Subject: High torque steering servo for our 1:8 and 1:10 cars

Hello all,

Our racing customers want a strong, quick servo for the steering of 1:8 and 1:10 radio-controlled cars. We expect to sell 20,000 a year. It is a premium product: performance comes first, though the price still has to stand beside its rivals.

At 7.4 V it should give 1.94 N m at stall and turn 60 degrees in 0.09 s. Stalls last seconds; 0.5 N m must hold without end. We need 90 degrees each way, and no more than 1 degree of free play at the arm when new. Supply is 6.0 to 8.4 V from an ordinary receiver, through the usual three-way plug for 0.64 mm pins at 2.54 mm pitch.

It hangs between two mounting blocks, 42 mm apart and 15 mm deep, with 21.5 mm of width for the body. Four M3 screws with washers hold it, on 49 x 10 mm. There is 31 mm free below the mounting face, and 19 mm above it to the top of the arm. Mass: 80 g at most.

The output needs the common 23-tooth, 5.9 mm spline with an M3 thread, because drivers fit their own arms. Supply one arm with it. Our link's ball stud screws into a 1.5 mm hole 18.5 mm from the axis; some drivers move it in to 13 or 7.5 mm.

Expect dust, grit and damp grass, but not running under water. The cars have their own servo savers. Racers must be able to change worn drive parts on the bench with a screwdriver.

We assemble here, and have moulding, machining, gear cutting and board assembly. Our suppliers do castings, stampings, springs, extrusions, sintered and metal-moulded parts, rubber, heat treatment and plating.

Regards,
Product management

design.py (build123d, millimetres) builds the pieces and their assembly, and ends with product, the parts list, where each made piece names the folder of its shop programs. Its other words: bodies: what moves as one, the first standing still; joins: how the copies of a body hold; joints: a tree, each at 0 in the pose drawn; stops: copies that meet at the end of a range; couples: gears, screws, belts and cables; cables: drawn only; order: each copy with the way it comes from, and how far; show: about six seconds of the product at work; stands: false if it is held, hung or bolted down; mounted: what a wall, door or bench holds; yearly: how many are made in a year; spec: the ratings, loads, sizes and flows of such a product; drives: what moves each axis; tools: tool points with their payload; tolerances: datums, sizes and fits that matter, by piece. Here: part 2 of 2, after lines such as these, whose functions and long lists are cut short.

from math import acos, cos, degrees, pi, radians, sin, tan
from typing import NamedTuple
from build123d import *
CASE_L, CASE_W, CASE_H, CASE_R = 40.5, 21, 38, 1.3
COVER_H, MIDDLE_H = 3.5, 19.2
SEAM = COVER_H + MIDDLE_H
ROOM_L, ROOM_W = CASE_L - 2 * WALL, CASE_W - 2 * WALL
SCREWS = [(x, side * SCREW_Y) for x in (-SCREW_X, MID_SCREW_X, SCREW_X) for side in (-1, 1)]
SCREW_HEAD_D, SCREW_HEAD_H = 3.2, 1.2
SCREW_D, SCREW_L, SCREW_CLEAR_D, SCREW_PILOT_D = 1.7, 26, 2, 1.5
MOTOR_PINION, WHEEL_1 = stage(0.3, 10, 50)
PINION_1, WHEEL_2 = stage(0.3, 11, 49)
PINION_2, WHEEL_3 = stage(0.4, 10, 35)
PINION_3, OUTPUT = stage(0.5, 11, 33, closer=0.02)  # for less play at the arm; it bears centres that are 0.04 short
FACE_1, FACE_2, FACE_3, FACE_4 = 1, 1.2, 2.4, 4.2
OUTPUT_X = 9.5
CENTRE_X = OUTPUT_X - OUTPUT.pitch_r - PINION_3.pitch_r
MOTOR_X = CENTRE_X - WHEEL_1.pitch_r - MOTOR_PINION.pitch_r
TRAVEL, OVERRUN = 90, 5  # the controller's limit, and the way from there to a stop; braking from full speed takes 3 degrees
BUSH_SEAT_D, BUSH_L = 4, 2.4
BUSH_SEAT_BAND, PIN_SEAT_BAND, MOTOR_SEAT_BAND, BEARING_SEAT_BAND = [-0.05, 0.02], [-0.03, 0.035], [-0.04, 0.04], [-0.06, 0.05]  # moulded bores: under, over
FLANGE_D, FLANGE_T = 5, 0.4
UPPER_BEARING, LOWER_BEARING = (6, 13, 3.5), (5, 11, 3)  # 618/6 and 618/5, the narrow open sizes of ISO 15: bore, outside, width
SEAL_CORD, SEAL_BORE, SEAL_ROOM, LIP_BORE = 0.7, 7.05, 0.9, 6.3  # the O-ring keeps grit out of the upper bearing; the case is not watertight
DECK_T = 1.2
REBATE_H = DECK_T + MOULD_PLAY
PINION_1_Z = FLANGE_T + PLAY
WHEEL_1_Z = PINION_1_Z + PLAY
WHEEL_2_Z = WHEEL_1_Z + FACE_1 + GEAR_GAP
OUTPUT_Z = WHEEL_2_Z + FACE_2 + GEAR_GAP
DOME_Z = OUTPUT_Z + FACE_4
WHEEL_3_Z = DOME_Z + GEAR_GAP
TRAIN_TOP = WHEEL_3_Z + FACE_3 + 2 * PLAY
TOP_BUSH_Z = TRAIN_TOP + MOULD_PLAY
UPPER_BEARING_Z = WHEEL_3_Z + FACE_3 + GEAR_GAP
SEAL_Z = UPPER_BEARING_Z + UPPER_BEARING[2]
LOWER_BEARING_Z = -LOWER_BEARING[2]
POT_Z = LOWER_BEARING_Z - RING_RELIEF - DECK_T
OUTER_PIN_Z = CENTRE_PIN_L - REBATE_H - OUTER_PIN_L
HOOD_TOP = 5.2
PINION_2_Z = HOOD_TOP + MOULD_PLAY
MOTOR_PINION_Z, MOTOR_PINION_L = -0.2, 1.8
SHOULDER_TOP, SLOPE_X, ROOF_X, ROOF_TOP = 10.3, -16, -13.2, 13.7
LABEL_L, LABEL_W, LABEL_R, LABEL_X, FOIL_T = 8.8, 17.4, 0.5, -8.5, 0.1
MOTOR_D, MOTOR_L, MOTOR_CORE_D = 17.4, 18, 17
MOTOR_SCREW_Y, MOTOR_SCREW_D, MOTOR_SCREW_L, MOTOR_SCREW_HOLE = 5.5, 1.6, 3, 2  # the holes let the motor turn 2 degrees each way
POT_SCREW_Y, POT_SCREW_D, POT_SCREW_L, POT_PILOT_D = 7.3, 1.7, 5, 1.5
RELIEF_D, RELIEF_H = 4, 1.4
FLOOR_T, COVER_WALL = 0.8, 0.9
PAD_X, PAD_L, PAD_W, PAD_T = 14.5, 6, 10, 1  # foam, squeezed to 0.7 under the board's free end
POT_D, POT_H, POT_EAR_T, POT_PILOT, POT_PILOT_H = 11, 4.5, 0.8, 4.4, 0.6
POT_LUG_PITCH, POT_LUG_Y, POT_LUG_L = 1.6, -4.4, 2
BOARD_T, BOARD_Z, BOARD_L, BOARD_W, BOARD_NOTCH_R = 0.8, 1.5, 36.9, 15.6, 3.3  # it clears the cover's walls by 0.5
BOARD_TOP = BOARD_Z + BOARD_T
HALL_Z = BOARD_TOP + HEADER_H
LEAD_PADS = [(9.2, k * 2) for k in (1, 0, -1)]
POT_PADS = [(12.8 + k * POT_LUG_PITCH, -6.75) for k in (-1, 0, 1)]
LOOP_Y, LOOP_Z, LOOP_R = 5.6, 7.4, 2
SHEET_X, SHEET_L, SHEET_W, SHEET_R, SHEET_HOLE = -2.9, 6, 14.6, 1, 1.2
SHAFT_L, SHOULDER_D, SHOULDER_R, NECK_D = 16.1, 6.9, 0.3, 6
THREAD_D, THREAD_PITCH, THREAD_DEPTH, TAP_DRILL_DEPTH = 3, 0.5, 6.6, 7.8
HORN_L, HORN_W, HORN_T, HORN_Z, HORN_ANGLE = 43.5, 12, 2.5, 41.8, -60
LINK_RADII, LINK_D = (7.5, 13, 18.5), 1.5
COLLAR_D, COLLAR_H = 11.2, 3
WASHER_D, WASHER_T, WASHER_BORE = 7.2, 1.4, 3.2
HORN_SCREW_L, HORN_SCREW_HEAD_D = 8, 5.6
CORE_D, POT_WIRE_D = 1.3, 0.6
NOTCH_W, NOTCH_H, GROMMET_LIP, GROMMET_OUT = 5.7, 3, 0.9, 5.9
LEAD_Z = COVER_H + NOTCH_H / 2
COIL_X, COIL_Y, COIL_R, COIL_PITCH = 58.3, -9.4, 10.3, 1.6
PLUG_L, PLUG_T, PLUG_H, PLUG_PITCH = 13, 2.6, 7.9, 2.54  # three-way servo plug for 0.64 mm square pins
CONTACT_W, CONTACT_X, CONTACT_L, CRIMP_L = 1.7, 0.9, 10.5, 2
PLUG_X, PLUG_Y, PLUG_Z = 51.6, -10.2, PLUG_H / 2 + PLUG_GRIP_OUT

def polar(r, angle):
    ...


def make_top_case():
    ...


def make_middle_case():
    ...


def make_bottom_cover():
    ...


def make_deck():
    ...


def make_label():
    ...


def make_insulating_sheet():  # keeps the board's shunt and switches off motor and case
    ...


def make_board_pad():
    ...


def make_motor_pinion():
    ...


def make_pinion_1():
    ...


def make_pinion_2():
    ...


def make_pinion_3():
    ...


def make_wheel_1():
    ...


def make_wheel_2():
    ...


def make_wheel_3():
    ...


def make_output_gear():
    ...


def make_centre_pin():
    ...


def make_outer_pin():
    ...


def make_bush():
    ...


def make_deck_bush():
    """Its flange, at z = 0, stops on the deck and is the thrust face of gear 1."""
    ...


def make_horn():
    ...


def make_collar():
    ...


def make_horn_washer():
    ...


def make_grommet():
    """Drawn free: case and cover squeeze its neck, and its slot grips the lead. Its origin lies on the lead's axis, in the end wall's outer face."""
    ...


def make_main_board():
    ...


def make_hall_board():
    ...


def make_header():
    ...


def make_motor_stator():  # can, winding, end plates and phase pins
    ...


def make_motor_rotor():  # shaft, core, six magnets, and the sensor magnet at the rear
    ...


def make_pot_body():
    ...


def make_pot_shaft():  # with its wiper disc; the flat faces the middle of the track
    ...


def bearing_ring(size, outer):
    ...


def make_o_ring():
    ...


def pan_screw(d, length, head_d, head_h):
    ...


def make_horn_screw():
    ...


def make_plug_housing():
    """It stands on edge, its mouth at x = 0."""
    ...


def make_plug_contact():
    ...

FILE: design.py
def lead_way(k):
    """Core k (1 black, 0 red, -1 blue): up from its pad, out through the grommet, on edge round the coil, and into the plug."""
    pad_x, pad_y = LEAD_PADS[1 - k]
    y, z = k * CORE_D, PLUG_Z + k * CORE_D
    way = [((pad_x, pad_y, BOARD_TOP), (0, 0, 1)),
           ((pad_x + 3.9, (pad_y + y) / 2, BOARD_TOP + 3.9), (1, 0, 0)),
           ((ROOM_L / 2 - GROMMET_LIP, y, LEAD_Z), (1, 0, 0)),
           ((CASE_L / 2 + GROMMET_OUT, y, LEAD_Z), (1, 0, 0)),
           ((36, 0.3 + y * 0.7, (LEAD_Z + PLUG_Z) / 2 + y * 0.7), (1, 0, 0)),
           ((48, COIL_Y + COIL_R, z), (1, 0, 0))]
    for turn in range(0, 721, 45):
        dx, dy = polar(COIL_R - COIL_PITCH * turn / 360, 90 - turn)
        way.append(((COIL_X + dx, COIL_Y + dy, z), (*polar(1, -turn), 0)))
    z = PLUG_Z + k * PLUG_PITCH
    way += [((PLUG_X + PLUG_L + 0.9, PLUG_Y + 2, z), (0, -1, 0)), ((PLUG_X + CONTACT_X + CONTACT_L - CRIMP_L, PLUG_Y, z), (-1, 0, 0))]
    return [["case", list(at), list(heading)] for at, heading in way]


def pot_way(k):
    """From its pad over the lead, round a service loop and back to its lug: 35 long, so that it reaches 14 above the open case."""
    x, y = POT_PADS[k]
    lug_x, lug_z = OUTPUT_X + (k - 1) * POT_LUG_PITCH, SEAM + POT_Z - POT_H - POT_LUG_L
    up, out, back = [0, 0, 1], [0, 1, 0], [0, -1, 0]
    way = [([x, y, BOARD_TOP], up), ([x, y, LOOP_Z - LOOP_R], up), ([x, y + LOOP_R, LOOP_Z], out), ([x, LOOP_Y, LOOP_Z], out),
           ([x, LOOP_Y + LOOP_R, LOOP_Z + LOOP_R], up), ([x, LOOP_Y, LOOP_Z + 2 * LOOP_R], back),
           ([lug_x, POT_LUG_Y + LOOP_R, lug_z - LOOP_R], back), ([lug_x, POT_LUG_Y, lug_z], up)]
    return [["case", at, heading] for at, heading in way]


def on_axis(x, z, turn=(0, 0, 0)):
    """A place in the gearbox, z above the seam."""
    return Location((x, 0, SEAM + z), turn)


if __name__ == "__main__":
    over, mid_tooth = (180, 0, 0), (0, 0, 180 / MOTOR_PINION.teeth)
    bush, contact = make_bush(), make_plug_contact()
    case_screw = pan_screw(SCREW_D, SCREW_L, SCREW_HEAD_D, SCREW_HEAD_H)
    motor_screw = pan_screw(MOTOR_SCREW_D, MOTOR_SCREW_L, 3.2, 1.3)
    pot_screw = pan_screw(POT_SCREW_D, POT_SCREW_L, 3, 1)
    assembly = Compound(children=[
        Location((0, 0, COVER_H)) * make_middle_case(),  # Middle case-1
        Location((0, 0, SEAM)) * make_top_case(),  # Top case-1
        Location((0, 0, 0)) * make_bottom_cover(),  # Bottom cover-1
        Location((0, 0, SEAM)) * make_deck(),  # Gear deck-1
        on_axis(LABEL_X, ROOF_TOP) * make_label(),  # Label-1
        Location((SHEET_X, 0, COVER_H - FOIL_T)) * make_insulating_sheet(),  # Insulating sheet-1
        Location((PAD_X, 0, FLOOR_T)) * make_board_pad(),  # Board pad-1
        *[Location((x, y, RELIEF_H), over) * case_screw for x, y in SCREWS],  # Case screw
        on_axis(CENTRE_X, FLANGE_T, over) * make_deck_bush(),  # Deck bush-1
        *[on_axis(x, TOP_BUSH_Z) * bush for x in (CENTRE_X, MOTOR_X)],  # Pin bush
        on_axis(CENTRE_X, -REBATE_H) * make_centre_pin(),  # Centre pin-1
        on_axis(MOTOR_X, OUTER_PIN_Z) * make_outer_pin(),  # Outer pin-1
        Location((MOTOR_X, 0, COVER_H)) * make_motor_stator(),  # Motor stator-1
        Location((MOTOR_X, 0, COVER_H), mid_tooth) * make_motor_rotor(),  # Motor rotor-1
        *[Location((MOTOR_X, side * MOTOR_SCREW_Y, SEAM)) * motor_screw for side in (-1, 1)],  # Motor screw
        on_axis(MOTOR_X, MOTOR_PINION_Z, mid_tooth) * make_motor_pinion(),  # Motor pinion-1
        on_axis(CENTRE_X, WHEEL_1_Z) * make_wheel_1(),  # Gear 1 wheel-1
        on_axis(CENTRE_X, PINION_1_Z) * make_pinion_1(),  # Gear 1 pinion-1
        on_axis(MOTOR_X, WHEEL_2_Z) * make_wheel_2(),  # Gear 2 wheel-1
        on_axis(MOTOR_X, PINION_2_Z) * make_pinion_2(),  # Gear 2 pinion-1
        on_axis(CENTRE_X, WHEEL_3_Z + FACE_3, over) * make_wheel_3(),  # Gear 3 wheel-1
        on_axis(CENTRE_X, TRAIN_TOP, over) * make_pinion_3(),  # Gear 3 pinion-1
        on_axis(OUTPUT_X, OUTPUT_Z) * make_output_gear(),  # Output gear-1
        on_axis(OUTPUT_X, LOWER_BEARING_Z) * bearing_ring(LOWER_BEARING, False),  # Lower bearing inner ring-1
        on_axis(OUTPUT_X, LOWER_BEARING_Z) * bearing_ring(LOWER_BEARING, True),  # Lower bearing outer ring-1
        on_axis(OUTPUT_X, UPPER_BEARING_Z) * bearing_ring(UPPER_BEARING, False),  # Upper bearing inner ring-1
        on_axis(OUTPUT_X, UPPER_BEARING_Z) * bearing_ring(UPPER_BEARING, True),  # Upper bearing outer ring-1
        on_axis(OUTPUT_X, SEAL_Z + SEAL_ROOM - SEAL_CORD / 2) * make_o_ring(),  # Shaft O-ring-1
        on_axis(OUTPUT_X, POT_Z) * make_pot_body(),  # Potentiometer body-1
        on_axis(OUTPUT_X, POT_Z) * make_pot_shaft(),  # Potentiometer shaft-1
        *[Location((OUTPUT_X, side * POT_SCREW_Y, SEAM + POT_Z - POT_H), over) * pot_screw for side in (-1, 1)],  # Potentiometer screw
        Location((0, 0, BOARD_Z)) * make_main_board(),  # Main board-1
        Location((MOTOR_X, 0, HALL_Z)) * make_hall_board(),  # Hall board-1
        Location((MOTOR_X, 0, BOARD_TOP)) * make_header(),  # Hall header-1
        Location((CASE_L / 2, 0, LEAD_Z)) * make_grommet(),  # Grommet-1
        Location((OUTPUT_X, 0, HORN_Z), (0, 0, HORN_ANGLE)) * make_horn(),  # Horn-1
        Location((OUTPUT_X, 0, HORN_Z - COLLAR_H)) * make_collar(),  # Horn collar-1
        Location((OUTPUT_X, 0, HORN_Z + HORN_T - WASHER_T)) * make_horn_washer(),  # Horn washer-1
        Location((OUTPUT_X, 0, HORN_Z + HORN_T), (0, 0, HORN_ANGLE)) * make_horn_screw(),  # Horn screw-1
        Location((PLUG_X, PLUG_Y, PLUG_Z)) * make_plug_housing(),  # Plug housing-1
        *[Location((PLUG_X + CONTACT_X, PLUG_Y, PLUG_Z + k * PLUG_PITCH)) * contact for k in (1, 0, -1)],  # Plug contact
    ])

NYLON, BRASS, STEEL = "PA6-GF30", "brass C360", "case-hardening steel 16MnCr5"
CASE_GREY, GOLD = "#2e2f31 plastic", "#d9a81e anodised aluminium"
MOTOR = "brushless servo motor 17.4 x 18, 7.4 V, 27000 rpm, stalled 12 mN m, 4.6 A; continuous 3.1 mN m, 1.2 A"
POT = "servo potentiometer 11 mm, 5k linear over 220 degrees, 3 mm slit shaft with one flat"
UPPER_RACE, LOWER_RACE = "ball bearing 618/6, open, greased, 6 x 13 x 3.5", "ball bearing 618/5, open, greased, 5 x 11 x 3"
PLUG = "servo plug, 3 crimp sockets at 2.54 mm, 5 A"
FROM_ABOVE, FROM_BELOW = {"from": [0, 0, 1], "travel": 30}, {"from": [0, 0, -1], "travel": 30}
STALL_TORQUE, LASTING_TORQUE, SPEED = 1.94, 0.5, 667
LINK_FORCE = round(1000 * STALL_TORQUE / LINK_RADII[-1])
LINK_AT = [OUTPUT_X + polar(LINK_RADII[-1], HORN_ANGLE)[0], polar(LINK_RADII[-1], HORN_ANGLE)[1], HORN_Z + HORN_T]


def made(folder, material, finish):
    return {"folder": folder, "material": material, "finish": finish}


def bought(name, material, finish, grams, *threads):
    return {"bought": name, "material": material, "finish": finish, "grams": grams, **({"threads": list(threads)} if threads else {})}


def thread(male, d, pitch, start, end):
    return {"male": male, "d": d, "pitch": pitch, "from": start, "to": end}


def hinge(name, x, z, **more):
    return {"name": name, "type": "hinge", "on": "case", "moves": name, "at": [x, 0, SEAM + z], "axis": [0, 0, 1], **more}


def seat(x, z, band):
    return {"at": [x, 0, z], "size": band}


def mesh(follows, drive, pinion, wheel, between):
    return {"follows": follows, "drive": drive, "ratio": -wheel.teeth / pinion.teeth, "between": between}


product = {
    "name": "Brushless steering servo, standard size",
    "yearly": 20000,
    "pieces": {
        "Top case": made("top_case", NYLON, CASE_GREY),
        "Middle case": made("middle_case", "aluminium 6063-T6", "#262628 anodised aluminium"),
        "Bottom cover": made("bottom_cover", NYLON, CASE_GREY),
        "Gear deck": made("gear_deck", NYLON, "black plastic"),
        "Label": made("label", "PET", "#c2a866 plastic"),
        "Insulating sheet": made("insulating_sheet", "PET", "white plastic"),
        "Board pad": made("board_pad", "foam", "black foam"),
        "Pin bush": made("pin_bush", BRASS, "brass"),
        "Deck bush": made("deck_bush", BRASS, "brass"),
        "Centre pin": made("centre_pin", "bearing steel 100Cr6", "ground steel"),
        "Outer pin": made("outer_pin", "bearing steel 100Cr6", "ground steel"),
        "Motor pinion": made("motor_pinion", BRASS, "brass"),
        "Gear 1 wheel": made("wheel_1", "alloy steel 42CrMo4", "steel"),
        "Gear 1 pinion": made("pinion_1", STEEL, "steel"),
        "Gear 2 wheel": made("wheel_2", STEEL, "steel"),
        "Gear 2 pinion": made("pinion_2", STEEL, "steel"),
        "Gear 3 wheel": made("wheel_3", STEEL, "steel"),
        "Gear 3 pinion": made("pinion_3", STEEL, "steel"),
        "Output gear": {**made("output_gear", STEEL, "steel"), "threads": [thread(False, THREAD_D, THREAD_PITCH, [0, 0, SHAFT_L], [0, 0, SHAFT_L - THREAD_DEPTH])]},
        "Main board": made("main_board", "FR4", "green plastic"),
        "Hall board": made("hall_board", "FR4", "green plastic"),
        "Grommet": made("grommet", "rubber NBR", "black rubber"),
        "Horn": made("horn", NYLON, CASE_GREY),
        "Horn collar": made("horn_collar", "aluminium 6061-T6", GOLD),
        "Horn washer": made("horn_washer", "aluminium 6061-T6", GOLD),
        "Motor stator": bought(MOTOR, "steel", "nickel steel", 17.5, *[
            thread(False, MOTOR_SCREW_D, 0.35, [0, y, MOTOR_L], [0, y, MOTOR_L - MOTOR_SCREW_L]) for y in (-MOTOR_SCREW_Y, MOTOR_SCREW_Y)]),
        "Motor rotor": bought(MOTOR, "steel", "steel", 4),
        "Potentiometer body": bought(POT, "PBT-GF30", "black plastic", 0.9),
        "Potentiometer shaft": bought(POT, "acetal (POM)", "black plastic", 0.2),
        "Upper bearing inner ring": bought(UPPER_RACE, "steel", "steel", 0.5),
        "Upper bearing outer ring": bought(UPPER_RACE, "steel", "steel", 1.4),
        "Lower bearing inner ring": bought(LOWER_RACE, "steel", "steel", 0.3),
        "Lower bearing outer ring": bought(LOWER_RACE, "steel", "steel", 0.8),
        "Shaft O-ring": {"bought": "ORING 6x0.7", "material": "rubber NBR", "finish": "black rubber"},
        "Hall header": bought("pin header 1 x 6, 1.27 mm", "brass", "black plastic", 0.07),
        "Case screw": bought("thread-forming pan head screw 1.7 x 26, cross recess", "steel", "blackened steel", 0.6,
                             thread(True, SCREW_D, -0.5, [0, 0, 8 - SCREW_L], [0, 0, -SCREW_L])),
        "Motor screw": bought("pan head screw M1.6 x 3, cross recess, ISO 7045, with locking patch", "steel", "zinc steel", 0.1,
                              thread(True, MOTOR_SCREW_D, 0.35, [0, 0, 0], [0, 0, -MOTOR_SCREW_L])),
        "Potentiometer screw": bought("thread-forming pan head screw 1.7 x 5, cross recess", "steel", "zinc steel", 0.1,
                                      thread(True, POT_SCREW_D, -0.5, [0, 0, 0], [0, 0, -POT_SCREW_L])),
        "Horn screw": bought("countersunk screw M3 x 8, cross recess, DIN 965, with locking patch", "steel", "blackened steel", 0.45,
                             thread(True, THREAD_D, THREAD_PITCH, [0, 0, -WASHER_T], [0, 0, -HORN_SCREW_L])),
        "Plug housing": bought(PLUG, "PA6", "#2a3f96 plastic", 0.2),
        "Plug contact": bought(PLUG, "phosphor bronze", "tin", 0.06),
    },
    "bodies": {
        "case": ["Middle case-1"],
        "output": ["Output gear-1", "Lower bearing inner ring-1", "Upper bearing inner ring-1", "Potentiometer shaft-1",
                   "Horn-1", "Horn collar-1", "Horn washer-1", "Horn screw-1"],
        "gear 3": ["Gear 3 wheel-1", "Gear 3 pinion-1"],
        "gear 2": ["Gear 2 wheel-1", "Gear 2 pinion-1"],
        "gear 1": ["Gear 1 wheel-1", "Gear 1 pinion-1"],
        "rotor": ["Motor rotor-1", "Motor pinion-1"],
    },
    "joins": [
        ["Deck bush-1", "Gear deck-1", "press"],
        ["Pin bush-1", "Top case-1", "press"],
        ["Pin bush-2", "Top case-1", "press"],
        ["Motor pinion-1", "Motor rotor-1", "press"],
        *[[f"Gear {k} wheel-1", f"Gear {k} pinion-1", "press"] for k in (1, 2, 3)],
        ["Lower bearing outer ring-1", "Gear deck-1", "press"],
        ["Upper bearing outer ring-1", "Top case-1", "press"],
        ["Horn collar-1", "Horn-1", "press"],
        ["Label-1", "Top case-1", "glue"],
        ["Insulating sheet-1", "Motor stator-1", "glue"],
        ["Board pad-1", "Bottom cover-1", "glue"],
        ["Hall board-1", "Motor stator-1", "glue"],
        ["Hall header-1", "Hall board-1", "solder"],
        ["Hall header-1", "Main board-1", "solder"],
        ["Motor stator-1", "Main board-1", "solder"],
    ],
    "joints": [  # the output's range is the controller's, short of the stops; it stretches a receiver's usual pulses, good for about 60 degrees each way, to 90
        hinge("output", OUTPUT_X, DOME_Z, range=[-TRAVEL, TRAVEL]),
        hinge("gear 3", CENTRE_X, WHEEL_3_Z),
        hinge("gear 2", MOTOR_X, DOME_Z),
        hinge("gear 1", CENTRE_X, WHEEL_2_Z),
        hinge("rotor", MOTOR_X, -DECK_T),
    ],
    "stops": [{"joint": "output", "at": at, "between": ["Output gear-1", "Top case-1"]} for at in (-TRAVEL - OVERRUN, TRAVEL + OVERRUN)],
    "couples": [
        mesh("gear 3", "output", PINION_3, OUTPUT, ["Gear 3 pinion-1", "Output gear-1"]),
        mesh("gear 2", "gear 3", PINION_2, WHEEL_3, ["Gear 2 pinion-1", "Gear 3 wheel-1"]),
        mesh("gear 1", "gear 2", PINION_1, WHEEL_2, ["Gear 1 pinion-1", "Gear 2 wheel-1"]),
        mesh("rotor", "gear 1", MOTOR_PINION, WHEEL_1, ["Motor pinion-1", "Gear 1 wheel-1"]),
    ],
    # The moulds' core pins are corrected to these bands after the first shots, so that bushes and outer rings are always tight.
    "tolerances": {
        "Gear deck": {"features": [
            seat(CENTRE_X, -DECK_T / 2, BUSH_SEAT_BAND), seat(OUTPUT_X, LOWER_BEARING_Z / 2, BEARING_SEAT_BAND),
            seat(MOTOR_X, (OUTER_PIN_Z + HOOD_TOP) / 2, PIN_SEAT_BAND), seat(MOTOR_X, -DECK_T / 2, MOTOR_SEAT_BAND)]},
        "Top case": {"features": [
            *[seat(x, TOP_BUSH_Z + BUSH_L / 2, BUSH_SEAT_BAND) for x in (CENTRE_X, MOTOR_X)],
            seat(OUTPUT_X, (UPPER_BEARING_Z + SEAL_Z) / 2, BEARING_SEAT_BAND)]},
    },
    # Lubricant: 0.3 g of synthetic lithium grease with molybdenum disulphide, NLGI 1, on both pins, in the pinions' bores, on every mesh and thrust face,
    # the journals and the O-ring. At its friction of 0.08 the train passes 0.7 of the motor's torque or more.
    # Rated: 1.2 A gives 3.1 mN m x 234 x 0.7 = 0.5 N m, and 2.2 W of heat, which the aluminium case sheds at about 45 K.
    "drives": [{"joint": "output", "by": ["Motor stator-1", "Motor rotor-1"], "rated": LASTING_TORQUE, "peak": STALL_TORQUE, "speed": SPEED, "brake": False}],
    "tools": [{"on": "Horn-1", "at": LINK_AT, "payload_kg": round(LINK_FORCE / 9.81, 1)}],
    # Rails: 7.4 V (6.0 to 8.4), 4.6 A at stall, from the receiver by the red and black cores; 3.3 V, 20 mA, from the main board's regulator.
    # Motor: three half bridges on the main board, by the motor's own three pins. A polymer capacitor and two ceramics take their ripple, and a suppressor clamps the rail.
    # Current: a 10 milliohm shunt, read at its pads by an amplifier on 3.3 V, which gives 0.5 V an ampere to an analogue input of the controller.
    # Hall switches and the winding's thermistor: 3.3 V and four inputs of the controller, by the six-pin header.
    # Potentiometer: 3.3 V and an analogue input of the controller, by three wires.
    # Command: pulses on the blue core. There is no brake, fan or stop button.
    # The controller holds the shunt's current to 4.6 A, and to 1.2 A after a stall of 2 s or while the thermistor reads over 80 C.
    # It switches off at 100 C, without pulses, and when the potentiometer's voltage lies outside the range or does not follow the Hall switches.
    "cables": [
        *[{"d": CORE_D, "finish": finish, "through": lead_way(k)} for k, finish in ((1, "black plastic"), (0, "#d8283c plastic"), (-1, "#2468c0 plastic"))],
        *[{"d": POT_WIRE_D, "finish": f"{colour} plastic", "through": pot_way(k)} for k, colour in enumerate(("red", "white", "black"))],
    ],
    "order": [
        {"put": ["Middle case-1"]},
        *[{"group": f"gear {k}", "steps": [{"put": [f"Gear {k} pinion-1"]}, {"put": [f"Gear {k} wheel-1"], **way}]}
          for k, way in ((1, FROM_BELOW), (2, FROM_BELOW), (3, FROM_ABOVE))],
        {"group": "drive", "steps": [
            {"put": ["Motor stator-1", "Motor rotor-1"]},
            {"put": ["Motor pinion-1"], **FROM_ABOVE},  # the shaft's rear end is still open, and stands on the anvil
            {"group": "sensors", "steps": [{"put": ["Hall board-1"]}, {"put": ["Hall header-1"], **FROM_BELOW}]},
            {"put": ["@sensors"], **FROM_BELOW},
            {"put": ["Insulating sheet-1"], **FROM_BELOW},
            {"put": ["Main board-1"], **FROM_BELOW}]},  # soldered on the bench, with the lead and the potentiometer's wires on it
        {"put": ["Grommet-1"], **FROM_BELOW},
        {"put": ["@drive"], **FROM_BELOW},
        {"group": "cover", "steps": [{"put": ["Bottom cover-1"]}, {"put": ["Board pad-1"], **FROM_ABOVE}]},
        {"put": ["@cover"], **FROM_BELOW},  # it centres the board while the motor is still free to turn
        {"group": "deck", "steps": [
            {"put": ["Gear deck-1"]},
            {"put": ["Deck bush-1"], **FROM_ABOVE},
            {"put": ["Lower bearing inner ring-1", "Lower bearing outer ring-1"], **FROM_ABOVE},  # pressed by its outer ring, with the cup on the anvil
            {"put": ["Potentiometer body-1", "Potentiometer shaft-1"], **FROM_BELOW},
            {"put": ["Potentiometer screw-1", "Potentiometer screw-2"], **FROM_BELOW}]},
        {"put": ["@deck"], **FROM_ABOVE},  # the three wires are soldered to the potentiometer above the open case, and fold into the bay
        {"put": ["Motor screw-1", "Motor screw-2"], **FROM_ABOVE},
        {"put": ["@gear 1"], "path": [[1.4, 0, 0], [0, 0, 20]]},  # each gear and pin is greased as it goes in
        {"put": ["Centre pin-1", "Outer pin-1"], **FROM_ABOVE},  # the centre pin stops on the middle case's ring
        {"put": ["@gear 2"], **FROM_ABOVE},
        {"put": ["Output gear-1"], **FROM_ABOVE},  # its socket finds the potentiometer's flat before its journal enters the bearing
        {"put": ["@gear 3"], **FROM_ABOVE},
        {"group": "top", "steps": [
            {"put": ["Top case-1"]},
            {"put": ["Pin bush-1", "Pin bush-2", "Shaft O-ring-1"], **FROM_BELOW},
            {"put": ["Upper bearing inner ring-1", "Upper bearing outer ring-1"], **FROM_BELOW}]},  # pressed by its outer ring, with the cone on the anvil
        {"put": ["@top"], **FROM_ABOVE},
        {"put": [f"Case screw-{k + 1}" for k in range(len(SCREWS))], **FROM_BELOW},
        {"put": ["Label-1"], **FROM_ABOVE},
        {"group": "horn", "steps": [{"put": ["Horn-1"]}, {"put": ["Horn collar-1"], **FROM_BELOW}, {"put": ["Horn washer-1"], **FROM_ABOVE}]},
        {"put": ["@horn"], **FROM_ABOVE},
        {"put": ["Horn screw-1"], **FROM_ABOVE},
        # The plug comes crimped on the lead, which is drawn through the grommet before it is soldered
        {"put": ["Plug housing-1", "Plug contact-1", "Plug contact-2", "Plug contact-3"], **FROM_ABOVE},
    ],
    "show": [
        {"move": {"output": 60}, "seconds": 1},
        {"move": {"output": -60}, "seconds": 1.6},
        {"move": {"output": TRAVEL}, "seconds": 1.4},
        {"move": {"output": -TRAVEL}, "seconds": 1.2},
        {"move": {"output": 0}, "seconds": 0.8},
    ],
    "stands": False, "mounted": ["Top case-1"],  # in use, four screws hold its tabs to the chassis
    "spec": {
        "grams": 72,
        "volts": 7.4,
        "loads": [{"joint": "output", "newton_metres": STALL_TORQUE},
                  {"on": "Horn-1", "newtons": LINK_FORCE, "way": [*polar(1, HORN_ANGLE + 90), 0], "at": LINK_AT}],
    },
}
